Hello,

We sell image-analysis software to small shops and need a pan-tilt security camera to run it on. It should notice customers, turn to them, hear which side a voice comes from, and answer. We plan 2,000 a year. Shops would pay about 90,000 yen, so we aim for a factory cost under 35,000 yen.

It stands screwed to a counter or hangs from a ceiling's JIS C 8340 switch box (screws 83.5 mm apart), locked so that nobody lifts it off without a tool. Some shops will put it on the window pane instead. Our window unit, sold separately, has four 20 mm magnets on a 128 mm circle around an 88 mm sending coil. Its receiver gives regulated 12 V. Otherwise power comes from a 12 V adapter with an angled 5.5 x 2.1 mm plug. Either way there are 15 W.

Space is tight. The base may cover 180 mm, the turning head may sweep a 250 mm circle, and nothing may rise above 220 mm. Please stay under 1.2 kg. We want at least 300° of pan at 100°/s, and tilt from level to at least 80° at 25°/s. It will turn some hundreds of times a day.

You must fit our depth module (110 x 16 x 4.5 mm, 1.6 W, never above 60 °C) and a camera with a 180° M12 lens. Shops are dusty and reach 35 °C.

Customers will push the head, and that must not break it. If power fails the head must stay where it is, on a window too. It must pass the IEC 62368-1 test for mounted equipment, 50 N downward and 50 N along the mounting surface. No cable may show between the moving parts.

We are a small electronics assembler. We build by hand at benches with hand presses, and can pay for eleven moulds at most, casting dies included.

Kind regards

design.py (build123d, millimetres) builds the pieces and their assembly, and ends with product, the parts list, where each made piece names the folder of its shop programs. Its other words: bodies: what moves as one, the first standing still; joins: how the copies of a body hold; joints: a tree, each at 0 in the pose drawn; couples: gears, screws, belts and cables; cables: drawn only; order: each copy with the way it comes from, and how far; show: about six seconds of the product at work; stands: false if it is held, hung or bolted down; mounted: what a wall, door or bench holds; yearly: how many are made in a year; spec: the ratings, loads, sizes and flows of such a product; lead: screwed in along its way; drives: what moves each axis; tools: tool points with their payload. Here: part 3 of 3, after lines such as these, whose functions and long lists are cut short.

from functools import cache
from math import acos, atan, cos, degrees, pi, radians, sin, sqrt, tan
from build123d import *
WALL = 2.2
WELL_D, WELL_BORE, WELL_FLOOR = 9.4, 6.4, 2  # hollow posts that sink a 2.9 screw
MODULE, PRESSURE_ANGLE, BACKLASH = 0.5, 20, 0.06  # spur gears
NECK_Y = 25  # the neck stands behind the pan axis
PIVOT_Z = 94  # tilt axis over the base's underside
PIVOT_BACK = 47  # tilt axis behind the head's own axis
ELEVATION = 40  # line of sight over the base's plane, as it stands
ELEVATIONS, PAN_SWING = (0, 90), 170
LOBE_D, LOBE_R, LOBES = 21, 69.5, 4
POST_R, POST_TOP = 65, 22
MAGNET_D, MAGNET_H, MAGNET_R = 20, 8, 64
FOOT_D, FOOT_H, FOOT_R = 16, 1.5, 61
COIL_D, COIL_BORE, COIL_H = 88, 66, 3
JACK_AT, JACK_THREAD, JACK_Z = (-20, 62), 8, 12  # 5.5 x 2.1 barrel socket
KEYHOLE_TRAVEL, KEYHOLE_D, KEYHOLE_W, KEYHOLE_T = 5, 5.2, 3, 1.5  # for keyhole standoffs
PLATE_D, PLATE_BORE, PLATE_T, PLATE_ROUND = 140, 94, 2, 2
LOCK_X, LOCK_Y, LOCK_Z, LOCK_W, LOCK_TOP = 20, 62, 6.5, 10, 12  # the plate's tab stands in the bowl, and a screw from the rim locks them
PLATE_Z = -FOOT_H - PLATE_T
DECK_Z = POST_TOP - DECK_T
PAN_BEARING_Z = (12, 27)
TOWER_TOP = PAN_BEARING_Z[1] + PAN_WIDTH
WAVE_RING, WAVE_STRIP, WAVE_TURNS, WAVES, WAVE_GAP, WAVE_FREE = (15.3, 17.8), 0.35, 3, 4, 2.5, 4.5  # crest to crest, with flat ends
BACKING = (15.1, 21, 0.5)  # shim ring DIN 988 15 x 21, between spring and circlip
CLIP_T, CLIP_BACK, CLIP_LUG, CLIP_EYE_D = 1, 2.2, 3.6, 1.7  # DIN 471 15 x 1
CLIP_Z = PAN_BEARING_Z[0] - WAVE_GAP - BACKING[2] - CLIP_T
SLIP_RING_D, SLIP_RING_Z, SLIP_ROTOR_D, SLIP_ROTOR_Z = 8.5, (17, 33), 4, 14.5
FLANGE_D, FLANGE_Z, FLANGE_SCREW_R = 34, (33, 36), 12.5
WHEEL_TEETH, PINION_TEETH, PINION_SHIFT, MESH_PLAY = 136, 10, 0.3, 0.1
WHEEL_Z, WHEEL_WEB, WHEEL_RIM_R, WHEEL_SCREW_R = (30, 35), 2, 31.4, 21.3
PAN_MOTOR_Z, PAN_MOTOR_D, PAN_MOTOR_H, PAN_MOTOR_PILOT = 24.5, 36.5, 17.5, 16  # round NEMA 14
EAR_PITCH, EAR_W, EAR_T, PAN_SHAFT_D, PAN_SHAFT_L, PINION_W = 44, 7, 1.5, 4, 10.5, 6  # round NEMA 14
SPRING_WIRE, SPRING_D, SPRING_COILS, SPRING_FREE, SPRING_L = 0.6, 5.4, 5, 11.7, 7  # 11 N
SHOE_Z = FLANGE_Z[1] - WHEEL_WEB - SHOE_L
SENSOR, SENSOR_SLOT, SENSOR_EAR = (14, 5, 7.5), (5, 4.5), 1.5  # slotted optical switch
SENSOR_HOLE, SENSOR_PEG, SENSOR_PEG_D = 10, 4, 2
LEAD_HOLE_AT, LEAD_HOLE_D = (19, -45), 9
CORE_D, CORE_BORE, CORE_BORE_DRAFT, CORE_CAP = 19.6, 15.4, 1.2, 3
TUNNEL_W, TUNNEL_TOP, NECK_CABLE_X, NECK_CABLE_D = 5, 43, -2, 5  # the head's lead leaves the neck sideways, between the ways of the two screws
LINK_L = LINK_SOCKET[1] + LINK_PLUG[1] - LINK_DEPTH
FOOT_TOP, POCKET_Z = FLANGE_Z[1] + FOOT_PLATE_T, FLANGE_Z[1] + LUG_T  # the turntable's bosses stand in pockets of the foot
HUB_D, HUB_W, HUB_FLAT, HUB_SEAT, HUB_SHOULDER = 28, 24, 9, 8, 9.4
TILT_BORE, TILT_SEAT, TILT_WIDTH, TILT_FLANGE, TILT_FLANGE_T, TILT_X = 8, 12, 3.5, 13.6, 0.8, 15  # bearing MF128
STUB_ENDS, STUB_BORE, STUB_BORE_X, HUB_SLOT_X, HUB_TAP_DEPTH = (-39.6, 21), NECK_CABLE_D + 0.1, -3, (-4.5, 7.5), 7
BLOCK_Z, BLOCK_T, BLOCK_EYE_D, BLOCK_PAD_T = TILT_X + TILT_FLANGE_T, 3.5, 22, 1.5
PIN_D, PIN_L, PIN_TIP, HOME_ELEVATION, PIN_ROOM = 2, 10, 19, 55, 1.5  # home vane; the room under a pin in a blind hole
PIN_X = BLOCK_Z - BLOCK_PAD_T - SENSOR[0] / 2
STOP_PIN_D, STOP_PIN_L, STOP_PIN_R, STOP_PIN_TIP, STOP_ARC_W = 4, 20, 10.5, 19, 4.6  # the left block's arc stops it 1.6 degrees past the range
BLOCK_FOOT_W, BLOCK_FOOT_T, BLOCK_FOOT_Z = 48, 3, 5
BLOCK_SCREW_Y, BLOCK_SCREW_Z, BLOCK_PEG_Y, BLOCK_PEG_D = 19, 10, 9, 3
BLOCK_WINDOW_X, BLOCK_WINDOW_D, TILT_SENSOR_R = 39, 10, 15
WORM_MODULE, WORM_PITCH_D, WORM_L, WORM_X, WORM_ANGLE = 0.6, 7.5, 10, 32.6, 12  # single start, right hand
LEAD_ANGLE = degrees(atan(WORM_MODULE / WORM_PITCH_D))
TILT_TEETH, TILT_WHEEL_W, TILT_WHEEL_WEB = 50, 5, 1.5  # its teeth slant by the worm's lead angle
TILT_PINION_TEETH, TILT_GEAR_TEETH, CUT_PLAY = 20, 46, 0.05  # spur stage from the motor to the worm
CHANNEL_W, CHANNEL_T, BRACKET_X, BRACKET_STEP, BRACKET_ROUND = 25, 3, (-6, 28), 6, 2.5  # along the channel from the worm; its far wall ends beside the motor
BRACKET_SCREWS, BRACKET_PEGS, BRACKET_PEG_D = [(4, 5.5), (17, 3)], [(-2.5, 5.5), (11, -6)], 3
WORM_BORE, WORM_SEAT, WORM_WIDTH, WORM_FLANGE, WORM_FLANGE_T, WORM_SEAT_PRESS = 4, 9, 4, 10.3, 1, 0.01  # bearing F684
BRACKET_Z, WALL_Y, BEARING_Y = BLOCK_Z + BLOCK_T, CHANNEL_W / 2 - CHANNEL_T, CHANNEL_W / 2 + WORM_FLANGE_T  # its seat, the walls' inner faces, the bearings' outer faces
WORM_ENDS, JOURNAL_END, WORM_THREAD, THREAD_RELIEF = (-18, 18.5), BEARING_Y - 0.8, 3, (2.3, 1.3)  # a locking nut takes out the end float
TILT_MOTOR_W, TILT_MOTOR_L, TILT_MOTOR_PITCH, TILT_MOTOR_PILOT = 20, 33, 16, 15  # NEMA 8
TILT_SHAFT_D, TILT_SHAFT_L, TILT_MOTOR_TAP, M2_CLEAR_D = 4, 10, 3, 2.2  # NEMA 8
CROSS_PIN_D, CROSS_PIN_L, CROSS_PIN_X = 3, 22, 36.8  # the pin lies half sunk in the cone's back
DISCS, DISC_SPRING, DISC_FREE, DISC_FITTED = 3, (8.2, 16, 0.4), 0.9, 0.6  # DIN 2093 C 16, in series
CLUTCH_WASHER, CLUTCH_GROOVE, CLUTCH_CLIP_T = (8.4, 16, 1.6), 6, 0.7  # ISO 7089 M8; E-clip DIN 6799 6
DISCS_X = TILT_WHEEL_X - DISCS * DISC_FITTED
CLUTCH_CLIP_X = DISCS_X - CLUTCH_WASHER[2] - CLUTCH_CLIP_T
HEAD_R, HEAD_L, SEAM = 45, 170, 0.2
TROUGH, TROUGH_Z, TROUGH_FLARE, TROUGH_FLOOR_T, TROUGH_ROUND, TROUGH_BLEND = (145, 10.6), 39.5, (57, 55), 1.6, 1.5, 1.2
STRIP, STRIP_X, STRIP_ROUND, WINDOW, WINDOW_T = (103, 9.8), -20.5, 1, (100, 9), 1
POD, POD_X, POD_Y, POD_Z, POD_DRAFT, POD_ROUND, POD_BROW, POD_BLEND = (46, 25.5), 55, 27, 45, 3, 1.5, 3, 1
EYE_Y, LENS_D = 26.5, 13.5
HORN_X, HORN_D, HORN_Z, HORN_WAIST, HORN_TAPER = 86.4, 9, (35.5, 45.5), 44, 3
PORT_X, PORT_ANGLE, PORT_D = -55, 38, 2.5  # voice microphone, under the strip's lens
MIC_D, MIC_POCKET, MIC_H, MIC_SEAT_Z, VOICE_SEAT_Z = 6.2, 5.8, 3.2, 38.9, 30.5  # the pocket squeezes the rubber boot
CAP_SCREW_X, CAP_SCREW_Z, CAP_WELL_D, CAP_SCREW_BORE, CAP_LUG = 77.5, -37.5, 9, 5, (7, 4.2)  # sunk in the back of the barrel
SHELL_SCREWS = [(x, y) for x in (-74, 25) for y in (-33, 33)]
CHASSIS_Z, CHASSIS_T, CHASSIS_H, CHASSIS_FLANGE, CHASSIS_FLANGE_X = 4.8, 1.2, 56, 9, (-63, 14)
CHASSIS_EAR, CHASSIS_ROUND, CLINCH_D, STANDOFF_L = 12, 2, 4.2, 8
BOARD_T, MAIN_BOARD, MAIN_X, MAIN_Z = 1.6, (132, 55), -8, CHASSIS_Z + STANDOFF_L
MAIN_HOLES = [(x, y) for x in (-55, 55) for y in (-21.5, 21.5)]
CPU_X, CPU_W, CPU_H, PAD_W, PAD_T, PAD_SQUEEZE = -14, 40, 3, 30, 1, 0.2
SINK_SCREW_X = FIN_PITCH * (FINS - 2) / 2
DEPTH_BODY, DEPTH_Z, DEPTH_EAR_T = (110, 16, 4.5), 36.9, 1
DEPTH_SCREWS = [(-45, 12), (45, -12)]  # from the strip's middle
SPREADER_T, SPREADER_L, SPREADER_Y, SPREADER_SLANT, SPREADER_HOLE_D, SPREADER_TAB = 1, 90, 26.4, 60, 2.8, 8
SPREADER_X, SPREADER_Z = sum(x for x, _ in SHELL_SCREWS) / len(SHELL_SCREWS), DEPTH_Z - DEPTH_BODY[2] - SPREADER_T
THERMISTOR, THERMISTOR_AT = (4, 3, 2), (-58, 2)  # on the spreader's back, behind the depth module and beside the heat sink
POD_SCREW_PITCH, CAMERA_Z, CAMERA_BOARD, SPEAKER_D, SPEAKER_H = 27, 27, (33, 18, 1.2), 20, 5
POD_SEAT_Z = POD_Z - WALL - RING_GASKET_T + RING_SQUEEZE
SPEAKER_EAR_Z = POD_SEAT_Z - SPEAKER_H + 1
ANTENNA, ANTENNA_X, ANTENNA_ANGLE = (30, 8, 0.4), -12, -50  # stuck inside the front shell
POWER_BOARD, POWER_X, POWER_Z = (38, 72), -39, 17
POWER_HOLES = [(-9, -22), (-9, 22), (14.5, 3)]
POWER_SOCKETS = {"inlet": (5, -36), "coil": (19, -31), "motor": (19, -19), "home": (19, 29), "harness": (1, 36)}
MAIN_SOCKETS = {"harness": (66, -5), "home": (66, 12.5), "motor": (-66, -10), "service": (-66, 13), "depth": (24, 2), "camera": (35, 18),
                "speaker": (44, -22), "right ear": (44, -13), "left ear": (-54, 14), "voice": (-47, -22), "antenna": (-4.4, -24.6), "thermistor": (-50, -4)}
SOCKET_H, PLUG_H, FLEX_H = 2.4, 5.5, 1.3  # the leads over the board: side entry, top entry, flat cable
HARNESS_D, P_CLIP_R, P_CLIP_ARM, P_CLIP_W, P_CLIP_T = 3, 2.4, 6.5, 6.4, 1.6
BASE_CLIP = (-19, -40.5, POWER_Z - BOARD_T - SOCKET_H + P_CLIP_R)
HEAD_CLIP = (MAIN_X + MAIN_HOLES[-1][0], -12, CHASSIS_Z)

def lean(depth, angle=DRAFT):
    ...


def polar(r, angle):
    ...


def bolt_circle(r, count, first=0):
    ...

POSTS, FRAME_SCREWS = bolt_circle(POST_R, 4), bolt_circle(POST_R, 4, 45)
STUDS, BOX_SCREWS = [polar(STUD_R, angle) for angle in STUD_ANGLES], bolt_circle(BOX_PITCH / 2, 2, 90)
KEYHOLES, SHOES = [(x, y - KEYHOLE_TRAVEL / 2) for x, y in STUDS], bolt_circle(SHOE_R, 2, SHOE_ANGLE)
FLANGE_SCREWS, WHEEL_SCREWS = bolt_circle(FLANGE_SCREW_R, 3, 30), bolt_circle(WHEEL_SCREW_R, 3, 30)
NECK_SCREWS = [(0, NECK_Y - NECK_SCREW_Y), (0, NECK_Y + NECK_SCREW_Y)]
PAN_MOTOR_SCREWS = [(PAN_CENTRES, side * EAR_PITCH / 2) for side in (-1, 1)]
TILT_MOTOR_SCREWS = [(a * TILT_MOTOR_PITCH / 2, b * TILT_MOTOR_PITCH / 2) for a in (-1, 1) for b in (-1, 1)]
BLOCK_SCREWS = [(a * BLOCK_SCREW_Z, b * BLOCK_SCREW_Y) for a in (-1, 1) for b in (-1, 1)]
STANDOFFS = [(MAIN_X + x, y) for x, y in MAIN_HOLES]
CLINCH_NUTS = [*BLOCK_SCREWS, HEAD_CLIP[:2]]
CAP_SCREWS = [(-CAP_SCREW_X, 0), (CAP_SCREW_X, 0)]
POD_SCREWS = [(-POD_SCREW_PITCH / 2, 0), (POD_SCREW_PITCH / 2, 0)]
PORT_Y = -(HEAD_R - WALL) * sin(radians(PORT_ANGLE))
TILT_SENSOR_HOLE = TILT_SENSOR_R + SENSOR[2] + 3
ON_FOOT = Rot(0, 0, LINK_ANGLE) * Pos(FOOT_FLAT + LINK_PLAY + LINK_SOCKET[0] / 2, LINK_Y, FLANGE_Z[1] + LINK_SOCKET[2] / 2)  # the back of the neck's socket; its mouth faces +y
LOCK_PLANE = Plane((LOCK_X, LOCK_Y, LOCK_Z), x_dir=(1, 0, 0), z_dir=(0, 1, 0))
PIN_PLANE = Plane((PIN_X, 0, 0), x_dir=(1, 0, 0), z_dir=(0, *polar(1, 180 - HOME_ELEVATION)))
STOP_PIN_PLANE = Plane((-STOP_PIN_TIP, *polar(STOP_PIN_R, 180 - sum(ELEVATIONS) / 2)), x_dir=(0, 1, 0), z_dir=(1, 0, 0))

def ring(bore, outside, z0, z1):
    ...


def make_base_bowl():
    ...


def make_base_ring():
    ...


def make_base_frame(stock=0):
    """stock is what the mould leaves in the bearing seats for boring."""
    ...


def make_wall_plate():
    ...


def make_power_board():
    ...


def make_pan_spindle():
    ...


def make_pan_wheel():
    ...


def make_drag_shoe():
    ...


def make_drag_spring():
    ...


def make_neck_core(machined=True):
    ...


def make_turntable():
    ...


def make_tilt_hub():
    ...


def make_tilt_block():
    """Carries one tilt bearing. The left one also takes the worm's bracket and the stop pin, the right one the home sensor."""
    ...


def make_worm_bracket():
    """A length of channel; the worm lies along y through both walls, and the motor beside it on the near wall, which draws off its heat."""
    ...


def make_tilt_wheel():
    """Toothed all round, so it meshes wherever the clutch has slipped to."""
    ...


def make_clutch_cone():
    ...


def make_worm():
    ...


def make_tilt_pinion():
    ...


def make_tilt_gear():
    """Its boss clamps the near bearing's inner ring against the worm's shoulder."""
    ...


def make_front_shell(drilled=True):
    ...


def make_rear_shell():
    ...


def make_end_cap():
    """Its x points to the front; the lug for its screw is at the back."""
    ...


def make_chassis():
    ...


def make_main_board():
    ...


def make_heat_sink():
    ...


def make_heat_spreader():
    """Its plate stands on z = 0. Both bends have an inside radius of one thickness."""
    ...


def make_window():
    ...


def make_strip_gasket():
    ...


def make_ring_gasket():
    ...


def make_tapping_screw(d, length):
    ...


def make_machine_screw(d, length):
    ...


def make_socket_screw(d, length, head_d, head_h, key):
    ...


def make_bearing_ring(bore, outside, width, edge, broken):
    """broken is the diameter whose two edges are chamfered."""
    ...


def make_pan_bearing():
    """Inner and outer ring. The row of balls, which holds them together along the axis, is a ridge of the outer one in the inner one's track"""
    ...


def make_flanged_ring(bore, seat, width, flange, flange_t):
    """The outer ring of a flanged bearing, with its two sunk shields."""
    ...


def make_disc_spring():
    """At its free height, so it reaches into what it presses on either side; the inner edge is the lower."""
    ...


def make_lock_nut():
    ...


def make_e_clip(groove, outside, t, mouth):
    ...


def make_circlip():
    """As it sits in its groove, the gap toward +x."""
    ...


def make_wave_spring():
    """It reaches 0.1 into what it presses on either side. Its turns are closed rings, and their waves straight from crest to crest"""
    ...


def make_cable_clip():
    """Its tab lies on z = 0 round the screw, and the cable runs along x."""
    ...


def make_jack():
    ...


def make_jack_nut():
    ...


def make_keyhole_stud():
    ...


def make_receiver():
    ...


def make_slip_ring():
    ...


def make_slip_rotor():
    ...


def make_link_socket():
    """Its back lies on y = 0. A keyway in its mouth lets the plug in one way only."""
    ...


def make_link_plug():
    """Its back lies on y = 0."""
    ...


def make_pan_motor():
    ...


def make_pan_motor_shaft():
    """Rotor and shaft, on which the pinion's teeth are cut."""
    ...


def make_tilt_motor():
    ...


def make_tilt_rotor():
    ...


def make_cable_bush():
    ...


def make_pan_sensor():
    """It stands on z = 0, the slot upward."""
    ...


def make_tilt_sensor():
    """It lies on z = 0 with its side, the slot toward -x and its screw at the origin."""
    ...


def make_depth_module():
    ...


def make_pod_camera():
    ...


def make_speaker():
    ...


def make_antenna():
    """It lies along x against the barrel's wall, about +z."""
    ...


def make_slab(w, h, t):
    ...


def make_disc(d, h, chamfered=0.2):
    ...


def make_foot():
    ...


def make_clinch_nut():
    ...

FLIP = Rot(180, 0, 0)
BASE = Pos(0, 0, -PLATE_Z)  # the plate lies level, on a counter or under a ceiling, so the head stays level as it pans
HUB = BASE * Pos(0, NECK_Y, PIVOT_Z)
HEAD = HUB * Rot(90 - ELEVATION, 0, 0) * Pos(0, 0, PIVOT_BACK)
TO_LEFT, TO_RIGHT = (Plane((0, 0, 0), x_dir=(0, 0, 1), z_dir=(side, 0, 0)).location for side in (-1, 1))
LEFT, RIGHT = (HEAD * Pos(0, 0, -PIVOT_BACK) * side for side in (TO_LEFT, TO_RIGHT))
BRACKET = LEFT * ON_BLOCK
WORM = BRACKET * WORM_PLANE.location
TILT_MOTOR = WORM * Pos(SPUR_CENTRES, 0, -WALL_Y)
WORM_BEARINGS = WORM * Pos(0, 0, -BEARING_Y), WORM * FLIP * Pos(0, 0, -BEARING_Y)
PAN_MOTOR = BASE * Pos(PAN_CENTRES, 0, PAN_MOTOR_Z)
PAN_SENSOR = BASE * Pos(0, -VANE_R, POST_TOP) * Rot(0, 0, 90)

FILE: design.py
TILT_SENSOR = RIGHT * Pos(TILT_SENSOR_HOLE, 0, BLOCK_Z - BLOCK_PAD_T)
CLUTCH = HUB * TO_LEFT
LOCK = BASE * LOCK_PLANE.location
POWER = BASE * Pos(POWER_X, 0, POWER_Z) * FLIP
MAIN = HEAD * Pos(MAIN_X, 0, MAIN_Z)
CPU = MAIN * Pos(CPU_X, 0, BOARD_T)
DEPTH = HEAD * Pos(STRIP_X, 0, DEPTH_Z)
CAMERA, SPEAKER = HEAD * Pos(POD_X, EYE_Y, CAMERA_Z), HEAD * Pos(POD_X, -EYE_Y, SPEAKER_EAR_Z)
AERIAL = HEAD * Pos(ANTENNA_X, 0, 0) * Rot(-ANTENNA_ANGLE, 0, 0)
P_CLIPS = BASE * Pos(*BASE_CLIP) * FLIP, HEAD * Pos(*HEAD_CLIP) * FLIP

if __name__ == "__main__":
    tapping_22x6, tapping_22x9 = (make_tapping_screw(2.2, length) for length in (6.5, 9.5))
    tapping_29x9, tapping_29x13 = (make_tapping_screw(2.9, length) for length in (9.5, 13))
    m2x5, m25x6, m25x8, m3x5, m3x6 = (make_machine_screw(*size) for size in ((2, 5), (2.5, 6), (2.5, 8), (3, 5), (3, 6)))
    neck_screw, cable_clip, cable_bush = make_socket_screw(2.5, 8, 4.5, 2.5, 2), make_cable_clip(), make_cable_bush()
    pan_inner, pan_outer = make_pan_bearing()
    tilt_inner, worm_inner = (make_bearing_ring(bore, bore + 1.7, width, 0.15, bore) for bore, width in ((TILT_BORE, TILT_WIDTH), (WORM_BORE, WORM_WIDTH)))
    tilt_outer = make_flanged_ring(TILT_BORE, TILT_SEAT, TILT_WIDTH, TILT_FLANGE, TILT_FLANGE_T)
    worm_outer = make_flanged_ring(WORM_BORE, WORM_SEAT, WORM_WIDTH, WORM_FLANGE, WORM_FLANGE_T)
    magnet, foot, stud, microphone = make_disc(MAGNET_D, MAGNET_H), make_foot(), make_keyhole_stud(), make_disc(MIC_D, MIC_H)
    clinch_nut, standoff = make_clinch_nut(), ring(3, CLINCH_D, 0, STANDOFF_L)
    ring_gasket, tilt_block, end_cap = make_ring_gasket(), make_tilt_block(), make_end_cap()
    drag_shoe, drag_spring, disc_spring = make_drag_shoe(), make_drag_spring(), make_disc_spring()
    assembly = Compound(children=[
        BASE * make_base_bowl(),  # Base bowl-1
        BASE * make_base_ring(),  # Base ring-1
        BASE * make_base_frame(),  # Base frame-1
        *[BASE * Pos(*at, POST_TOP - WELL_FLOOR) * FLIP * tapping_29x9 for at in POSTS],  # Bowl screw
        *[BASE * Pos(*at, DECK_Z) * FLIP * tapping_29x9 for at in FRAME_SCREWS],  # Frame screw
        *[BASE * Pos(*at, WALL) * magnet for at in bolt_circle(MAGNET_R, LOBES, 45)],  # Magnet
        *[BASE * Pos(*at) * foot for at in bolt_circle(FOOT_R, LOBES, 45)],  # Grip pad
        BASE * Pos(0, 0, WALL) * make_receiver(),  # Receiving coil-1
        BASE * Pos(*JACK_AT, JACK_Z) * FLIP * make_jack(),  # Power jack-1
        BASE * Pos(*JACK_AT, JACK_Z + WALL) * make_jack_nut(),  # Jack nut-1
        BASE * Pos(0, 0, PLATE_Z) * make_wall_plate(),  # Wall plate-1
        *[BASE * Pos(*at, PLATE_Z) * stud for at in STUDS],  # Keyhole stud
        LOCK * Pos(0, 0, -PLATE_T) * FLIP * clinch_nut,  # Lock nut-1
        LOCK * Pos(0, 0, WALL + lean(LOCK_Z + 2.75)) * make_socket_screw(3, 6, 5.5, 3, 2.5),  # Lock screw-1
        POWER * make_power_board(),  # Power board-1
        *[POWER * Pos(*at, BOARD_T) * tapping_22x6 for at in POWER_HOLES],  # Power board screw
        PAN_MOTOR * make_pan_motor(),  # Pan motor-1
        PAN_MOTOR * Rot(0, 0, 180 / PINION_TEETH) * make_pan_motor_shaft(),  # Pan motor shaft-1
        *[BASE * Pos(*at, PAN_MOTOR_Z - EAR_T) * FLIP * tapping_29x9 for at in PAN_MOTOR_SCREWS],  # Pan motor screw
        *[BASE * Pos(*at, SHOE_Z - SPRING_L) * drag_spring for at in SHOES],  # Drag spring
        *[BASE * Pos(*at, SHOE_Z) * drag_shoe for at in SHOES],  # Drag shoe
        PAN_SENSOR * make_pan_sensor(),  # Pan home sensor-1
        PAN_SENSOR * Pos(SENSOR_HOLE, 0, SENSOR_EAR) * tapping_22x6,  # Sensor screw-1
        *[BASE * Pos(0, 0, z) * pan_outer for z in PAN_BEARING_Z],  # Pan bearing outer ring
        *[BASE * Pos(0, 0, z) * pan_inner for z in PAN_BEARING_Z],  # Pan bearing inner ring
        BASE * make_pan_spindle(),  # Pan spindle-1
        BASE * make_slip_ring(),  # Slip ring-1
        BASE * make_slip_rotor(),  # Slip ring rotor-1
        BASE * Pos(0, 0, PAN_BEARING_Z[0] - WAVE_GAP) * make_wave_spring(),  # Wave washer-1
        BASE * Pos(0, 0, CLIP_Z + CLIP_T) * ring(*BACKING[:2], 0, BACKING[2]),  # Backing washer-1
        BASE * Pos(0, 0, CLIP_Z) * make_circlip(),  # Retaining clip-1
        BASE * make_pan_wheel(),  # Pan wheel-1
        BASE * make_neck_core(),  # Neck core-1
        BASE * ON_FOOT * make_link_socket(),  # Neck socket-1
        BASE * ON_FOOT * Pos(0, LINK_L) * make_link_plug(),  # Neck plug-1
        BASE * Pos(NECK_CABLE_X, NECK_Y, PIVOT_Z - HUB_SEAT) * cable_bush,  # Cable bush-1
        HUB * TO_RIGHT * Pos(0, 0, STUB_ENDS[1]) * cable_bush,  # Cable bush-2
        BASE * make_turntable(),  # Turntable-1
        *[BASE * Pos(*at, FOOT_TOP) * m25x8 for at in FLANGE_SCREWS],  # Spindle screw
        *[BASE * Pos(*at, FLANGE_Z[1] - WHEEL_WEB) * FLIP * tapping_22x9 for at in WHEEL_SCREWS],  # Wheel screw
        *[BASE * Pos(*at, PIVOT_Z - HUB_SEAT - CORE_CAP) * FLIP * neck_screw for at in NECK_SCREWS],  # Neck screw
        HUB * make_tilt_hub(),  # Tilt hub-1
        HUB * PIN_PLANE.location * Pos(0, 0, PIN_TIP - PIN_L) * make_disc(PIN_D, PIN_L),  # Home pin-1
        HUB * STOP_PIN_PLANE.location * make_disc(STOP_PIN_D, STOP_PIN_L, 0.4),  # Stop pin-1
        HUB * Pos(-CROSS_PIN_X, 0, -CROSS_PIN_L / 2) * make_disc(CROSS_PIN_D, CROSS_PIN_L, 0.3),  # Cross pin-1
        CLUTCH * make_clutch_cone(),  # Clutch cone-1
        LEFT * Rot(0, 0, WORM_ANGLE + 180 / TILT_TEETH) * make_tilt_wheel(),  # Tilt wheel-1
        *[CLUTCH * Pos(0, 0, DISCS_X + (k + k % 2) * DISC_FITTED) * Rot(180 * k, 0, 0) * disc_spring for k in range(DISCS)],  # Disc spring
        CLUTCH * Pos(0, 0, CLUTCH_CLIP_X + CLUTCH_CLIP_T) * ring(*CLUTCH_WASHER[:2], 0, CLUTCH_WASHER[2]),  # Clutch washer-1
        CLUTCH * Pos(0, 0, CLUTCH_CLIP_X) * make_e_clip(CLUTCH_GROOVE, 12, CLUTCH_CLIP_T, 5.3),  # Clutch clip-1
        *[side * Pos(0, 0, TILT_X) * tilt_inner for side in (LEFT, RIGHT)],  # Tilt bearing inner ring
        *[side * Pos(0, 0, TILT_X) * tilt_outer for side in (LEFT, RIGHT)],  # Tilt bearing outer ring
        *[side * tilt_block for side in (LEFT, RIGHT)],  # Tilt block
        BRACKET * make_worm_bracket(),  # Worm bracket-1
        *[BRACKET * Pos(*at, BLOCK_Z) * FLIP * m25x6 for at in BRACKET_SCREWS],  # Bracket screw
        *[place * worm_outer for place in WORM_BEARINGS],  # Worm bearing outer ring
        *[place * worm_inner for place in WORM_BEARINGS],  # Worm bearing inner ring
        WORM * make_worm(),  # Worm-1
        WORM * Pos(0, 0, BEARING_Y) * make_lock_nut(),  # Worm nut-1
        WORM * Pos(0, 0, WORM_ENDS[0]) * make_tilt_gear(),  # Tilt gear-1
        TILT_MOTOR * FLIP * make_tilt_motor(),  # Tilt motor-1
        TILT_MOTOR * FLIP * make_tilt_rotor(),  # Tilt rotor-1
        TILT_MOTOR * Pos(0, 0, -TILT_SHAFT_L) * Rot(0, 0, 180 / TILT_PINION_TEETH) * make_tilt_pinion(),  # Tilt pinion-1
        *[TILT_MOTOR * Pos(*at, -CHANNEL_T) * FLIP * m2x5 for at in TILT_MOTOR_SCREWS],  # Tilt motor screw
        TILT_SENSOR * make_tilt_sensor(),  # Tilt home sensor-1
        TILT_SENSOR * Pos(0, 0, -SENSOR_EAR) * FLIP * tapping_22x6,  # Sensor screw-2
        HEAD * Pos(0, 0, CHASSIS_Z) * make_chassis(),  # Chassis-1
        *[HEAD * Pos(*at, CHASSIS_Z + CHASSIS_T) * clinch_nut for at in CLINCH_NUTS],  # Clinch nut
        *[HEAD * Pos(*at, CHASSIS_Z - BLOCK_FOOT_T + lean(BLOCK_Z - BLOCK_SCREW_Z - 2.8)) * FLIP * m3x6 for at in BLOCK_SCREWS],  # Block screw
        *[HEAD * Pos(*at, CHASSIS_Z) * standoff for at in STANDOFFS],  # Standoff
        *[place * cable_clip for place in P_CLIPS],  # Cable clip
        P_CLIPS[0] * Pos(0, 0, P_CLIP_T) * tapping_29x9,  # Base clip screw-1
        P_CLIPS[1] * Pos(0, 0, P_CLIP_T) * m3x5,  # Head clip screw-1
        MAIN * make_main_board(),  # Main board-1
        *[MAIN * Pos(*at, BOARD_T) * m3x6 for at in MAIN_HOLES],  # Main board screw
        CPU * make_slab(CPU_W, CPU_W, CPU_H),  # Processor module-1
        CPU * Pos(0, 0, CPU_H) * make_slab(PAD_W, PAD_W, PAD_T),  # Thermal pad-1
        CPU * Rot(90, 0, 0) * make_heat_sink(),  # Heat sink-1
        *[CPU * Pos(x, 0, -BOARD_T) * FLIP * m25x6 for x in (-SINK_SCREW_X, SINK_SCREW_X)],  # Heat sink screw
        HEAD * make_front_shell(),  # Front shell-1
        HEAD * make_rear_shell(),  # Rear shell-1
        *[HEAD * Pos(*at, CHASSIS_Z - WELL_FLOOR) * FLIP * tapping_29x13 for at in SHELL_SCREWS],  # Shell screw
        *[HEAD * side * end_cap for side in (TO_LEFT, TO_RIGHT)],  # End cap
        *[HEAD * Pos(*at, CAP_SCREW_Z - WELL_FLOOR) * FLIP * tapping_22x6 for at in CAP_SCREWS],  # Cap screw
        DEPTH * make_depth_module(),  # Depth module-1
        DEPTH * make_strip_gasket(),  # Strip gasket-1
        HEAD * Pos(STRIP_X, 0, TROUGH_Z - WINDOW_T - 0.3) * make_window(),  # Sensor window-1
        HEAD * Pos(SPREADER_X, 0, SPREADER_Z) * make_heat_spreader(),  # Heat spreader-1
        HEAD * Pos(*THERMISTOR_AT, SPREADER_Z - THERMISTOR[2]) * make_slab(*THERMISTOR),  # Thermistor-1
        *[DEPTH * Pos(*at, -DEPTH_BODY[2] - SPREADER_T) * FLIP * tapping_22x9 for at in DEPTH_SCREWS],  # Depth module screw
        CAMERA * make_pod_camera(),  # Pod camera-1
        *[CAMERA * Pos(*at, -CAMERA_BOARD[2]) * FLIP * tapping_22x6 for at in POD_SCREWS],  # Camera screw
        SPEAKER * make_speaker(),  # Speaker-1
        *[SPEAKER * Pos(*at, -1) * FLIP * tapping_22x6 for at in POD_SCREWS],  # Speaker screw
        *[HEAD * Pos(POD_X, y, POD_SEAT_Z) * ring_gasket for y in (EYE_Y, -EYE_Y)],  # Ring gasket
        *[HEAD * Pos(x, y, z - MIC_H) * microphone for x, y, z in ((-HORN_X, 0, MIC_SEAT_Z), (HORN_X, 0, MIC_SEAT_Z), (PORT_X, PORT_Y, VOICE_SEAT_Z))],  # Microphone
        AERIAL * make_antenna(),  # Antenna-1
    ])


# ---------------------------------------------------------------- the product
def point(frame, at=(0, 0, 0)):
    return [round(v, 3) for v in (frame * Pos(*at)).position]


def way(frame, along=(0, 0, 1)):
    return [round(v, 5) for v in (frame * Pos(*along)).position - frame.position]


def copies(name, count):
    return [f"{name}-{k + 1}" for k in range(count)]


def put(what, frame=None, along=(0, 0, 1), travel=40):
    what = [what] if isinstance(what, str) else what
    return {"put": what, "from": way(frame, along), "travel": travel} if frame else {"put": what}


def run(body, frame, d, *corners):
    """Points and directions of a lead d thick that runs straight from corner to corner, and bends at 3.2 diameters."""
    corners, r = [Vector(*c) for c in corners], max(3.2 * d, 2)
    marks = [(corners[0], corners[1] - corners[0])]
    for before, corner, after in zip(corners, corners[1:], corners[2:]):
        a, b = (corner - before).normalized(), (after - corner).normalized()
        half = radians(a.get_angle(b)) / 2
        marks += [(corner - a * r * tan(half), a), (corner + (b - a).normalized() * r * (1 / cos(half) - 1), a + b), (corner + b * r * tan(half), b)]
    marks.append((corners[-1], corners[-1] - corners[-2]))
    return [[body, point(frame, at), way(frame, along.normalized())] for at, along in marks]


def lead(body, frame, cores, d, finish, *corners):
    return {"d": d, "cores": cores, "finish": finish, "through": run(body, frame, d, *corners)}


def neck_link(x, y, z=0):
    return tuple((ON_FOOT * Pos(x, y, z)).position)


def power_socket(name, dx=0, dy=0):
    x, y = POWER_SOCKETS[name]
    return POWER_X + x + dx, dy - y, SOCKET_Z


def main_socket(name, h, dx=0, dy=0):
    x, y = MAIN_SOCKETS[name]
    return MAIN_X + x + dx, y + dy, MAIN_Z + BOARD_T + h


def made(folder, material, finish, **more):
    return {"folder": folder, "material": material, "finish": finish, **more}


def unit(name, material, finish, grams, **more):
    return {"bought": name, "material": material, "finish": finish, "grams": grams, **more}


def tapped(d, pitch, start, end):
    return {"male": False, "d": d, "pitch": pitch, "from": list(start), "to": list(end)}


WHITE, LEAD = "#f4f3ef plastic", "black rubber"
PAN_MOTOR_NAME = "round stepper motor NEMA 14, 36.5 x 17.5, 1 A, 2.1 ohm, 90 mN m, with a pinion of 10 teeth, module 0.5"
TILT_MOTOR_NAME = "stepper motor NEMA 8, 20 x 33, 0.6 A, 6.5 ohm, 20 mN m, ball bearings"
TILT_BEARING_NAME, WORM_BEARING_NAME = "flanged ball bearing MF128ZZ 8 x 12 x 3.5", "flanged ball bearing F684ZZ 4 x 9 x 4"
SLIP_RING_NAME = "capsule slip ring 8.5 x 16, 10 ways of 1 A, gold on gold, with sleeved leads"
LINK_NAME = "keyed wire-to-wire connector with friction lock, 10 ways of 1 A at 1.25 mm"
PAN_RATIO, SPUR_RATIO = WHEEL_TEETH / PINION_TEETH, TILT_GEAR_TEETH / TILT_PINION_TEETH
PAN_RATED, PAN_PEAK, PAN_DRAG = 0.045, 0.058, 0.15  # N m of the motor at 0.68 A, running and standing; N m that the shoes take
TILT_RATED, TILT_PEAK = 0.011, 0.014  # N m of the motor at 0.42 A, running and standing
SPUR_YIELD, WORM_FRICTION = 0.9, 0.15  # share that a spur stage and its bearings pass on; steel on bronze in aged grease
WORM_YIELD = tan(radians(LEAD_ANGLE)) / tan(radians(LEAD_ANGLE) + atan(WORM_FRICTION / cos(radians(PRESSURE_ANGLE))))
PAN_GAIN, TILT_GAIN = PAN_RATIO * SPUR_YIELD, SPUR_RATIO * SPUR_YIELD * TILT_TEETH * WORM_YIELD
OUT, IN = (0, 0, 1), (0, 0, -1)
UNDER_Z, OVER_Z, LEAD_Z, SOCKET_Z = 3.8, 43.5, 28, POWER_Z - BOARD_T - SOCKET_H  # heights of the leads
CLIPPED = HEAD_CLIP[1] - P_CLIP_ARM, HEAD_CLIP[2] - P_CLIP_R  # y and z of the harness in the head's clip
BASE_RUN = BASE_CLIP[1] - P_CLIP_ARM, SOCKET_Z  # and in the base's

product = {
    "name": "Pan-tilt security robot camera",
    "yearly": 2000,
    "pieces": {
        "Base bowl": made("base_bowl", "PC-ABS", WHITE),
        "Base ring": made("base_ring", "PC-ABS", WHITE),
        "Turntable": made("turntable", "PC-ABS", WHITE),
        "Front shell": made("front_shell", "PC-ABS", WHITE),
        "Rear shell": made("rear_shell", "PC-ABS", WHITE),
        "End cap": made("end_cap", "PC-ABS", WHITE),
        "Base frame": made("base_frame", "PA6-GF30", "black plastic"),
        "Tilt block": made("tilt_block", "PA6-GF30", "light grey plastic"),
        "Worm bracket": made("worm_bracket", "aluminium 6063-T6", "aluminium", threads=[tapped(2.5, 0.45, (*at, BRACKET_Z), (*at, BRACKET_Z + CHANNEL_T)) for at in BRACKET_SCREWS]),
        "Pan wheel": made("pan_wheel", "acetal (POM)", "black plastic"),
        "Drag shoe": made("drag_shoe", "PA6", "white plastic"),
        "Drag spring": made("drag_spring", "spring steel", "steel"),
        "Tilt wheel": made("tilt_wheel", "phosphor bronze", "bronze"),
        "Clutch cone": made("clutch_cone", "aluminium 6061-T6", "grey anodised aluminium"),
        "Neck core": made("neck_core", "aluminium A380", "aluminium"),

        "Pan spindle": made("pan_spindle", "aluminium 6061-T6", "aluminium", threads=[tapped(2.5, 0.45, (*at, FLANGE_Z[1]), (*at, FLANGE_Z[0])) for at in FLANGE_SCREWS]),
        "Tilt hub": made("tilt_hub", "aluminium 6061-T6", "aluminium"),
        "Tilt pinion": made("tilt_pinion", "brass C360", "brass"),
        "Tilt gear": made("tilt_gear", "brass C360", "brass"),
        "Worm": made("worm", "stainless steel 303", "steel", threads=[{**tapped(WORM_THREAD, 0.5, (0, 0, WORM_ENDS[1]), (0, 0, JOURNAL_END + THREAD_RELIEF[1])), "male": True}]),
        "Chassis": made("chassis", "aluminium 5052-H32", "aluminium"),
        "Wall plate": made("wall_plate", "aluminium 5052-H32", "aluminium"),
        "Heat sink": made("heat_sink", "aluminium 6063-T6", "black anodised aluminium"),
        "Heat spreader": made("heat_spreader", "aluminium 1050-H14", "black anodised aluminium"),
        "Sensor window": made("sensor_window", "acrylic", "#3f78ad plastic"),
        "Strip gasket": made("strip_gasket", "foam", "black foam"),
        "Ring gasket": made("ring_gasket", "foam", "black foam"),
        "Power board": made("power_board", "FR4", "green plastic"),
        "Main board": made("main_board", "FR4", "green plastic"),
        "Pan motor": unit(PAN_MOTOR_NAME, "steel", "blackened steel", 55),
        "Pan motor shaft": unit(PAN_MOTOR_NAME, "steel", "steel", 17),
        "Tilt motor": unit(TILT_MOTOR_NAME, "steel", "blackened steel", 52, threads=[tapped(2, 0.4, (*at, 0), (*at, -TILT_MOTOR_TAP)) for at in TILT_MOTOR_SCREWS]),
        "Tilt rotor": unit(TILT_MOTOR_NAME, "steel", "steel", 16),
        "Pan bearing outer ring": {"bought": "BEARING 6802"},
        "Pan bearing inner ring": {"bought": "BEARING 6802"},
        "Tilt bearing outer ring": unit(TILT_BEARING_NAME, "steel", "steel", 0.8),
        "Tilt bearing inner ring": unit(TILT_BEARING_NAME, "steel", "steel", 0.4),
        "Worm bearing outer ring": unit(WORM_BEARING_NAME, "steel", "steel", 0.8),
        "Worm bearing inner ring": unit(WORM_BEARING_NAME, "steel", "steel", 0.3),
        "Slip ring": unit(SLIP_RING_NAME, "PC", "black plastic", 2),
        "Slip ring rotor": unit(SLIP_RING_NAME, "PC", "black plastic", 1),
        "Neck socket": unit(LINK_NAME, "PA6", "white plastic", 0.5),
        "Neck plug": unit(LINK_NAME, "PA6", "white plastic", 0.2),
        "Disc spring": unit("disc spring DIN 2093 C 16, 16 x 8.2 x 0.4", "spring steel", "blackened steel", 0.45, flexible=True),
        "Wave washer": unit(f"crest-to-crest wave spring with shim ends, {WAVE_RING[0]} x {WAVE_RING[1]}, {WAVE_FREE} free, 70 N at {WAVE_GAP} mm", "spring steel", "steel", 0.9, flexible=True),
        "Backing washer": unit("shim ring DIN 988 15 x 21 x 0.5", "steel", "steel", 0.7),
        "Cable bush": unit("flanged nylon cable bush 4 x 5 x 3", "PA6", "black plastic", 0.1),
        "Retaining clip": unit("external circlip DIN 471 15 x 1", "spring steel", "blackened steel", 0.7, flexible=True),
        "Clutch clip": {"bought": "DIN6799 6"},
        "Clutch washer": {"bought": "ISO7089 M8"},
        "Worm nut": {"bought": "ISO10511 M3"},
        "Home pin": {"bought": "ISO2338 2x10"},
        "Cross pin": {"bought": "ISO2338 3x22"},
        "Stop pin": unit("hardened dowel pin ISO 8734 4 x 20", "bearing steel 100Cr6", "steel", 2),
        "Cable clip": unit("nylon P-clip for a 3 mm cable", "PA6", "black plastic", 0.2),
        "Pan home sensor": unit("slotted optical switch 5 mm, 5 V, base ear", "PC", "black plastic", 1),
        "Tilt home sensor": unit("slotted optical switch 5 mm, 5 V, side ear", "PC", "black plastic", 1),
        "Depth module": unit("3D depth camera module, USB, 5 V 1.6 W", "aluminium", "black plastic", 14),
        "Pod camera": unit("wide-angle camera module with 180 degree M12 lens, 3.3 V 0.4 W", "glass", "#101216 plastic", 9),
        "Speaker": unit("speaker 20 mm 8 ohm 1 W with ears", "ABS", "black plastic", 3),
        "Microphone": unit("electret microphone 4 mm in a rubber boot 6.2 mm", "rubber", "black rubber", 0.3),
        "Processor module": unit("processor module with memory, Wi-Fi and audio codec, 5 V 3 W", "steel", "nickel", 10),
        "Thermal pad": unit("thermal pad 30 x 30 x 1", "silicone", "grey rubber", 2.5),
        "Thermistor": unit("thermistor 10 kohm in a nylon case 4 x 3 x 2, with a 2-core lead", "PA6", "black plastic", 0.1),
        "Antenna": unit("self-adhesive flexible Wi-Fi antenna 30 x 8", "PET", "black plastic", 0.5),
        "Receiving coil": unit("wireless power receiver, 88 mm coil on ferrite with its controller, regulated 12 V 15 W", "copper", "copper", 36),
        "Power jack": {"bought": "JACK 5.5x2.1"},
        "Jack nut": {"bought": "ISO4035 M8x1"},
        "Magnet": {"bought": "MAGNET 20x8"},
        "Grip pad": {"bought": "FOOT 16x1.5"},
        "Keyhole stud": unit("self-clinching keyhole standoff 5.4", "stainless steel", "steel", 0.8),
        **{name: {"bought": "CLINCH M3"} for name in ("Clinch nut", "Lock nut")},
        "Standoff": {"bought": "STANDOFF M3x8"},
        **{name: {"bought": "TAPPING 2.9x9.5"} for name in ("Bowl screw", "Frame screw", "Base clip screw", "Pan motor screw")},
        **{name: {"bought": "TAPPING 2.2x6.5"} for name in ("Power board screw", "Sensor screw", "Cap screw", "Camera screw", "Speaker screw")},
        **{name: {"bought": "TAPPING 2.2x9.5"} for name in ("Wheel screw", "Depth module screw")},
        "Shell screw": {"bought": "TAPPING 2.9x13"},
        # The machine screws are bought with a locking patch on the thread, which their names leave out
        **{name: {"bought": "ISO7045 M3x6"} for name in ("Block screw", "Main board screw")},
        "Head clip screw": {"bought": "ISO7045 M3x5"},
        "Spindle screw": {"bought": "ISO7045 M2.5x8"},
        **{name: {"bought": "ISO7045 M2.5x6"} for name in ("Heat sink screw", "Bracket screw")},
        "Neck screw": {"bought": "ISO4762 M2.5x8"},
        "Tilt motor screw": {"bought": "ISO7045 M2x5"},
        "Lock screw": {"bought": "ISO4762 M3x6"},
    },
    "bodies": {
        "base": ["Base bowl-1"],
        "neck": ["Pan spindle-1", "Slip ring-1", "Wave washer-1", "Backing washer-1", "Retaining clip-1", "Pan wheel-1", "Neck core-1", "Turntable-1", "Tilt hub-1", "Home pin-1", "Stop pin-1",
                 "Tilt wheel-1", "Clutch cone-1", "Cross pin-1", "Clutch washer-1", "Clutch clip-1", *copies("Disc spring", DISCS), *copies("Cable bush", 2), "Neck socket-1", "Neck plug-1",
                 *copies("Pan bearing inner ring", 2), *copies("Tilt bearing inner ring", 2), *copies("Spindle screw", 3), *copies("Wheel screw", 3), *copies("Neck screw", 2)],
        "head": ["Front shell-1", "Rear shell-1", "Chassis-1", "Worm bracket-1", "Tilt motor-1", "Tilt home sensor-1", *copies("Worm bearing outer ring", 2),
                 "Sensor screw-2", "Main board-1", "Processor module-1", "Thermal pad-1", "Heat sink-1", "Depth module-1", "Heat spreader-1", "Thermistor-1", "Strip gasket-1", "Sensor window-1", "Pod camera-1",
                 "Speaker-1", "Antenna-1", "Cable clip-2", "Head clip screw-1", *copies("Microphone", 3), *copies("Clinch nut", 5),
                 *(c for name in ("Tilt motor screw", "Block screw", "Standoff", "Main board screw", "Shell screw") for c in copies(name, 4)),
                 *(c for name in ("End cap", "Tilt block", "Bracket screw", "Tilt bearing outer ring", "Heat sink screw", "Cap screw", "Depth module screw", "Camera screw", "Speaker screw", "Ring gasket") for c in copies(name, 2))],
        "pinion": ["Pan motor shaft-1"],
        "worm": ["Worm-1", "Tilt gear-1", "Worm nut-1", *copies("Worm bearing inner ring", 2)],
        "rotor": ["Tilt rotor-1", "Tilt pinion-1"],
    },
    "joins": [
        *([c, "Base bowl-1", "glue"] for c in (*copies("Magnet", 4), "Receiving coil-1")),
        *(["Base bowl-1", c, "rests"] for c in copies("Keyhole stud", 4)),
        *([c, "Base frame-1", "press"] for c in copies("Pan bearing outer ring", 2)),
        ["Slip ring-1", "Pan spindle-1", "glue"],
        ["Cable bush-2", "Tilt hub-1", "glue"],
        ["Thermistor-1", "Heat spreader-1", "glue"],  # with a glue that conducts heat
        *([c, "Front shell-1", "press"] for c in copies("Microphone", 3)),
        ["Retaining clip-1", "Pan spindle-1", "snap"],
        ["Clutch clip-1", "Tilt hub-1", "snap"],
        ["Tilt pinion-1", "Tilt rotor-1", "press"],  # with the shaft's rear end on the anvil
        ["Tilt gear-1", "Worm-1", "press"],  # with the worm's far shoulder on a hollow anvil
        *([c, "Tilt hub-1", "press"] for c in ("Home pin-1", "Stop pin-1", "Cross pin-1")),
        *([outer, block, "press"] for outer, block in zip(copies("Tilt bearing outer ring", 2), copies("Tilt block", 2))),
        *([c, "Worm bracket-1", "press"] for c in copies("Worm bearing outer ring", 2)),
        ["Processor module-1", "Main board-1", "solder"],
        # These are clinched: the sheet flows into their undercuts
        *([c, "Wall plate-1", "press"] for c in (*copies("Keyhole stud", 4), "Lock nut-1")),
        *([c, "Chassis-1", "press"] for c in (*copies("Clinch nut", 5), *copies("Standoff", 4))),
        # These are self-adhesive
        *([c, "Base bowl-1", "glue"] for c in copies("Grip pad", 4)),
        ["Sensor window-1", "Depth module-1", "glue"],
        ["Antenna-1", "Front shell-1", "glue"],
        ["Thermal pad-1", "Heat sink-1", "glue"],
        ["Strip gasket-1", "Depth module-1", "glue"],
        *([c, "Front shell-1", "glue"] for c in copies("Ring gasket", 2)),
    ],
    "joints": [
        {"name": "pan", "type": "hinge", "on": "base", "moves": "neck", "at": point(BASE, (0, 0, TOWER_TOP)), "axis": way(BASE), "range": [-PAN_SWING, PAN_SWING]},
        {"name": "tilt", "type": "hinge", "on": "neck", "moves": "head", "at": point(HUB), "axis": way(HUB, (-1, 0, 0)), "range": [e - ELEVATION for e in ELEVATIONS]},
        {"name": "pan pinion", "type": "hinge", "on": "base", "moves": "pinion", "at": point(PAN_MOTOR), "axis": way(PAN_MOTOR)},
        {"name": "tilt worm", "type": "hinge", "on": "head", "moves": "worm", "at": point(WORM), "axis": way(WORM)},
        {"name": "tilt rotor", "type": "hinge", "on": "head", "moves": "rotor", "at": point(TILT_MOTOR), "axis": way(TILT_MOTOR)},
    ],
    "couples": [
        {"follows": "pan pinion", "drive": "pan", "ratio": -PAN_RATIO, "between": ["Pan motor shaft-1", "Pan wheel-1"]},
        {"follows": "tilt worm", "drive": "tilt", "ratio": TILT_TEETH, "between": ["Worm-1", "Tilt wheel-1"]},
        {"follows": "tilt rotor", "drive": "tilt worm", "ratio": -SPUR_RATIO, "between": ["Tilt pinion-1", "Tilt gear-1"]},
    ],
    "drives": [
        {"joint": "pan", "by": ["Pan motor-1", "Pan motor shaft-1"], "rated": PAN_RATED * PAN_GAIN - PAN_DRAG, "peak": PAN_PEAK * PAN_GAIN - PAN_DRAG, "speed": 120, "brake": False},
        {"joint": "tilt", "by": ["Tilt motor-1", "Tilt rotor-1"], "rated": TILT_RATED * TILT_GAIN, "peak": TILT_PEAK * TILT_GAIN, "speed": 30, "brake": False},
    ],
    "tools": [{"on": "Pod camera-1", "at": point(HEAD, (POD_X, EYE_Y, POD_Z)), "payload_kg": 0}],
    # Rails. 12 V, 2 A: from the jack, or 15 W from the receiver, which regulates itself and answers the sender of the separately sold window unit;
    #   on the power board a diode for each, a resettable fuse and a surge diode. Two pairs of the harness take 0.8 A of it to the main board.
    #   5 V, 2 A: step-down converter on the main board, for the processor, the depth module, the amplifier and the tilt home sensor.
    #   5 V, 0.1 A: regulator on the power board, for the pan home sensor.
    #   3.3 V, 0.3 A: regulator on the main board, for the pod camera, the accelerometer, the thermistor and the watchdog.
    #   3 V, 2 mA: low-noise regulator on the main board, for the microphones alone; each takes its bias through a filter of its own.
    # Pan motor (12 V, chopped to 0.68 A a phase, pulsed down to half at rest): DRV8847PWP on the power board, 4-core lead; its four phase inputs and its enable come down the harness.
    # Tilt motor (12 V, chopped to 0.42 A a phase, asleep at rest): DRV8847PWP on the main board, 4-core lead. Sense resistors limit both currents.
    #   Both drivers have their heat pad soldered to the ground plane; the pan driver's 1.1 W bring it to 92 C in air of 40 C.
    # Home sensors: 3-core leads to their own board; the pan signal goes up the harness (10 cores in all).
    #   A sensor pulls its line to half the supply and that axis's driver pulls it to ground on a fault, so the processor's analogue inputs tell the two apart.
    # The accelerometer on the main board tells on which side of home the head stands, and that it was pushed and must home again.
    # The harness has three lengths: the slip ring's lower lead, which holds its rotor still; its upper lead, to the neck's socket;
    #   and the head's own lead, from the neck's plug to the main board, which twists 45 degrees either way in the hub.
    # The leads of jack and receiver each lie in a service loop, so the bowl stands 100 off, or lies beside the base, while they are plugged in or pulled.
    # Depth module and pod camera: flat cables. Speaker: class D amplifier, 2 cores. Microphones: 2 cores each. Antenna: coaxial lead to a U.FL socket.
    # Thermistor: 2 cores, to an analogue input of the processor, which pauses the depth module at 59 C and wakes it at 56, by a switch in its 5 V supply.
    # Behind the left cap are the button for pairing and reset, and the service socket.
    # There is no brake and no stop button: the worm locks itself, the shoes hold the pan, and a watchdog on the main board puts both drivers to sleep.
    # The eight leads of the front shell are 50 longer than drawn, so that it lifts off before they are unplugged
    "cables": [
        lead("base", BASE, 10, HARNESS_D, "grey rubber", (0, 0, SLIP_ROTOR_Z), (0, 0, UNDER_Z), (0, -17, UNDER_Z), (0, *BASE_RUN), (power_socket("harness")[0], *BASE_RUN), power_socket("harness")),
        lead("neck", BASE, 10, HARNESS_D, "grey rubber", (0, 0, SLIP_RING_Z[1]), (0, 0, OVER_Z), neck_link(-13, -12, 4), neck_link(0, -10), neck_link(0, 0)),
        {"d": HARNESS_D, "cores": 10, "finish": "grey rubber", "through": [
            *run("neck", BASE, HARNESS_D, neck_link(0, LINK_L), neck_link(0, LINK_L + 6), (26, NECK_Y, FOOT_TOP - 2), (NECK_CABLE_X, NECK_Y, FOOT_TOP - 2),
                 (NECK_CABLE_X, NECK_Y, PIVOT_Z), (HUB_W / 2, NECK_Y, PIVOT_Z)),
            *run("head", HEAD, HARNESS_D, (STUB_ENDS[1], 0, -PIVOT_BACK), (31.5, 0, -PIVOT_BACK), (31.5, *CLIPPED), (69, *CLIPPED),
                 main_socket("harness", SOCKET_H, 11), main_socket("harness", SOCKET_H))]},
        lead("base", BASE, 2, 2, "red rubber", (JACK_AT[0] - 3.25, JACK_AT[1], JACK_Z + 10), (-34, 62, 18), (-53, 50, 14.5), (-70, 26, 14), (-72, 11, 10), (-55, 9, 8),
             (-55, 26, 9), (-52, 36, 12), (-46, 51, 12), power_socket("inlet", 0, 14), power_socket("inlet")),
        lead("base", BASE, 2, 2, "red rubber", (29.1, 38.8, WALL + COIL_H / 2), (38, 32, 5), (58, 14, 7), (71, 26, 11), (52, 47, 13), power_socket("coil", 35), power_socket("coil")),
        lead("base", BASE, 4, 2, "blue rubber", (23.8, 13, 12), (17.8, 19, 12), power_socket("motor", 10), power_socket("motor")),
        lead("base", BASE, 3, 1.5, LEAD, (SENSOR[1] / 2, -36, 24), (LEAD_HOLE_AT[0], -35, 27), (*LEAD_HOLE_AT, 27), (*LEAD_HOLE_AT, 14.5),
             (8, -32, 13), power_socket("home", 12), power_socket("home")),
        lead("head", HEAD, 4, 2, "blue rubber", (-WORM_X - TILT_MOTOR_W / 2, 27, -16.5), (-58, 22, -14), (-82, -10, -3), main_socket("motor", SOCKET_H, -8), main_socket("motor", SOCKET_H)),
        lead("head", HEAD, 3, 1.5, LEAD, (PIN_X - 3, 0, TILT_SENSOR_R + SENSOR[2] - PIVOT_BACK), (PIN_X - 3, 0, BLOCK_WINDOW_X - PIVOT_BACK), (24, 0, BLOCK_WINDOW_X - PIVOT_BACK),
             (32, 12.5, -2), (66, 12.5, -2), main_socket("home", SOCKET_H, 8), main_socket("home", SOCKET_H)),
        lead("head", HEAD, 10, 0.3, "orange plastic", (STRIP_X + DEPTH_BODY[0] / 2, 2, DEPTH_Z - 3), (39, 2, DEPTH_Z - 3), (39, 2, LEAD_Z - 4), main_socket("depth", FLEX_H, 3), main_socket("depth", FLEX_H)),
        lead("head", HEAD, 15, 0.3, "orange plastic", (POD_X, EYE_Y - CAMERA_BOARD[1] / 2, CAMERA_Z - 0.6), (POD_X, 11, CAMERA_Z - 0.6), main_socket("camera", FLEX_H + 8, 0, -7),
             main_socket("camera", FLEX_H, 0, -7), main_socket("camera", FLEX_H)),
        lead("head", HEAD, 2, 1.2, "red rubber", (POD_X, -EYE_Y + 4, SPEAKER_EAR_Z - 1), (POD_X, -EYE_Y + 4, LEAD_Z), main_socket("speaker", PLUG_H + 7), main_socket("speaker", PLUG_H)),
        lead("head", HEAD, 2, 1, LEAD, (HORN_X, 0, HORN_Z[0] + 0.2), (HORN_X, 0, LEAD_Z), main_socket("right ear", PLUG_H + 7), main_socket("right ear", PLUG_H)),
        lead("head", HEAD, 2, 1, LEAD, (-HORN_X, 0, HORN_Z[0] + 0.2), (-HORN_X, 0, LEAD_Z), main_socket("left ear", PLUG_H + 7), main_socket("left ear", PLUG_H)),
        lead("head", HEAD, 2, 1, LEAD, (PORT_X, PORT_Y, VOICE_SEAT_Z - MIC_H), (PORT_X, PORT_Y, VOICE_SEAT_Z - MIC_H - 2), main_socket("voice", PLUG_H + 2), main_socket("voice", PLUG_H)),
        lead("head", HEAD, 2, 1, LEAD, (*THERMISTOR_AT, SPREADER_Z - THERMISTOR[2]), (*THERMISTOR_AT, SPREADER_Z - THERMISTOR[2] - 3), main_socket("thermistor", PLUG_H + 3), main_socket("thermistor", PLUG_H)),
        lead("head", HEAD, 2, 1.1, "grey rubber", (ANTENNA_X, *polar(HEAD_R - WALL - ANTENNA[2], 90 - ANTENNA_ANGLE)), main_socket("antenna", 9), main_socket("antenna", FLEX_H)),
    ],
    # Leads are plugged in as their parts go on. Head and slip ring each get their leads on the bench, and part again at the neck's plug.
    # Worm, both wheels, the spur gears and the clutch's cone are greased with a PTFE gear grease as they go on; the shoes' track stays dry.
    "order": [
        {"group": "tilt motor", "steps": [put(["Tilt motor-1", "Tilt rotor-1"]), put("Tilt pinion-1", WORM, IN, 20)]},
        {"group": "worm shaft", "steps": [put("Worm-1"), put(["Worm bearing outer ring-1", "Worm bearing inner ring-1"], WORM, IN, 20), put("Tilt gear-1", WORM, IN, 20)]},
        # The worm passes through the near seat. A slotted spacer between gear and flange presses that bearing home by its outer ring, so the balls bear no force.
        {"group": "worm drive", "steps": [put("Worm bracket-1"), put("@tilt motor", WORM), put(copies("Tilt motor screw", 4), WORM, IN),
                                          put(["Worm bearing outer ring-2", "Worm bearing inner ring-2"], WORM, OUT, 20), put("@worm shaft", WORM, IN), put("Worm nut-1", WORM, OUT, 20)]},
        {"group": "left block", "steps": [put("Tilt block-1"), put(["Tilt bearing outer ring-1", "Tilt bearing inner ring-1"], LEFT, IN, 20),
                                          put("@worm drive", LEFT), put(copies("Bracket screw", 2), LEFT, IN)]},
        {"group": "right block", "steps": [put("Tilt block-2"), put(["Tilt bearing outer ring-2", "Tilt bearing inner ring-2"], RIGHT, IN, 20),
                                           put("Tilt home sensor-1", RIGHT, IN, 20), put("Sensor screw-2", RIGHT, IN, 25)]},
        # The head's lead, with the neck's plug and the neck's bush on it, is threaded through the bare hub from the seat; the stub's bush and the right block go on over its crimped ends.
        # The group ends with the main board's housing fitted to these, and a test core by core.
        {"group": "tilt joint", "steps": [put("Tilt hub-1"), put("Home pin-1", HUB * PIN_PLANE.location, OUT, 20), put("Stop pin-1", LEFT),
                                          put("Cable bush-2", RIGHT, OUT, 20), put("@left block", LEFT), put("@right block", RIGHT), put("Clutch clip-1", HUB, IN, 25),
                                          put("Clutch washer-1", LEFT), *(put(c, LEFT) for c in copies("Disc spring", DISCS)),
                                          {**put("Tilt wheel-1", LEFT), "lead": pi * WORM_MODULE * TILT_TEETH / tan(radians(LEAD_ANGLE)), "at": point(HUB)},
                                          put("Clutch cone-1", LEFT), put("Cross pin-1", HUB, IN, 30)]},
        {"group": "main board", "steps": [put("Main board-1"), put("Processor module-1", HEAD), put("Thermal pad-1", HEAD), put("Heat sink-1", HEAD), put(copies("Heat sink screw", 2), HEAD, IN)]},
        # The head's lead is plugged into the main board on the open chassis, and the clip is then closed round it.
        {"group": "chassis", "steps": [put("Chassis-1"), put(copies("Clinch nut", 5), HEAD), put(copies("Standoff", 4), HEAD, IN), put("@tilt joint", HEAD, IN),
                                       put(copies("Block screw", 4), HEAD, IN, 80), put("@main board", HEAD), put(copies("Main board screw", 4), HEAD),
                                       put("Cable clip-2", HEAD, IN), put("Head clip screw-1", HEAD, IN)]},
        {"group": "depth module", "steps": [put("Depth module-1"), put("Strip gasket-1", HEAD), put("Sensor window-1", HEAD)]},
        # The depth module's back gets heat paste. The neck's plug hangs from the hub, and the rear shell's opening passes over it.
        {"group": "head", "steps": [put("Front shell-1"), put([*copies("Ring gasket", 2), *copies("Microphone", 3), "Antenna-1"], HEAD, IN, 60),
                                    put(["@depth module"], HEAD, IN, 60), put("Heat spreader-1", HEAD, IN, 60), put(["Pod camera-1", "Speaker-1", "Thermistor-1"], HEAD, IN, 60),
                                    put([*copies("Depth module screw", 2), *copies("Camera screw", 2), *copies("Speaker screw", 2)], HEAD, IN, 60),
                                    put("@chassis", HEAD, IN, 60), put("Rear shell-1", HEAD, IN, 90), put(copies("Shell screw", 4), HEAD, IN, 80),
                                    put("End cap-1", LEFT, OUT, 20), put("End cap-2", RIGHT, OUT, 20), put(copies("Cap screw", 2), HEAD, IN)]},
        {"group": "frame", "steps": [put("Base frame-1"), put(["Pan bearing outer ring-1", "Pan bearing inner ring-1"], BASE, IN), put(["Pan bearing outer ring-2", "Pan bearing inner ring-2"], BASE),
                                     put("Pan home sensor-1", BASE), put("Sensor screw-1", BASE), put("Power board-1", BASE, IN), put(copies("Power board screw", 3), BASE, IN),
                                     put(["Pan motor-1", "Pan motor shaft-1"], BASE, IN), put(copies("Pan motor screw", 2), BASE, IN),
                                     put(copies("Drag spring", 2), BASE), put(copies("Drag shoe", 2), BASE)]},
        # With the slip ring in the spindle, its upper lead gets the neck's socket and its lower one the power board's housing.
        {"group": "spindle", "steps": [put("Pan spindle-1"), put(["Slip ring-1", "Slip ring rotor-1"], BASE, IN)]},
        # The socket goes up through the core's pilot and lies beside the foot. The plug drops through the neck's window ahead of the head, and comes out at the open foot;
        # the bush slides down the lead into its seat. After the neck's screws the lead is laid into the tunnel, and plug and socket are mated under the open turntable and laid in their cradle.
        {"group": "neck", "steps": [put("Neck core-1"), put("@spindle", BASE, IN), put(copies("Spindle screw", 3), BASE, OUT, 60),
                                    put("Turntable-1", BASE, OUT, 70), put("Cable bush-1", BASE, OUT, 20), put("@head", BASE, OUT, 50), put(copies("Neck screw", 2), BASE, IN, 100),
                                    put(["Neck socket-1", "Neck plug-1"], BASE, IN), put("Pan wheel-1", BASE, IN), put(copies("Wheel screw", 3), BASE, IN)]},
        {"group": "bowl", "steps": [put("Base bowl-1"), put([*copies("Magnet", 4), "Receiving coil-1"], BASE), put("Power jack-1", BASE, IN), put("Jack nut-1", BASE), put(copies("Grip pad", 4), BASE, IN)]},
        {"group": "wall plate", "steps": [put("Wall plate-1"), put("Lock nut-1", LOCK, IN, 20), put(copies("Keyhole stud", 4), BASE, IN)]},
        put("Base ring-1"), put("@frame", BASE, IN), put(copies("Frame screw", 4), BASE, IN),
        # A slit tube pushes the circlip along the spindle, so that it squeezes the spring by way of the washer until it drops into its groove.
        put("@neck", BASE), put("Wave washer-1", BASE, IN, 20), put("Backing washer-1", BASE, IN, 20), put("Retaining clip-1", BASE, IN, 20),
        put("Cable clip-1", BASE, IN), put("Base clip screw-1", BASE, IN),
        # Jack and receiver are plugged in with the bowl beside the base; their loops are laid along its wall as it goes on.
        put("@bowl", BASE, IN), put(copies("Bowl screw", 4), BASE, IN),
        {"put": ["@wall plate"], "path": [way(BASE, (0, -KEYHOLE_TRAVEL, 0)), way(BASE, (0, 0, -20))]}, put("Lock screw-1", LOCK, OUT, 25),
    ],
    "show": [
        {"move": {"pan": 80, "tilt": -30}, "seconds": 1.3},
        {"move": {"pan": -110, "tilt": -30}, "seconds": 1.9},
        {"move": {"pan": -45, "tilt": 20}, "seconds": 1.9},
        {"move": {"pan": 0, "tilt": 0}, "seconds": 0.9},
    ],
    "stands": False,
    "mounted": ["Wall plate-1"],  # by two screws into the counter, or those of a ceiling's switch box, which are left out
    # The loads are the tests of IEC 62368-1 for mounted equipment: downward, and along the plate.
    "spec": {"grams": 900 + 45, "volts": 12, "watts": 15, "loads": [{"on": "Rear shell-1", "newtons": 50, "way": way(BASE, push), "at": point(HEAD, (0, HEAD_R, -5))} for push in (IN, (0, -1, 0))]},
}
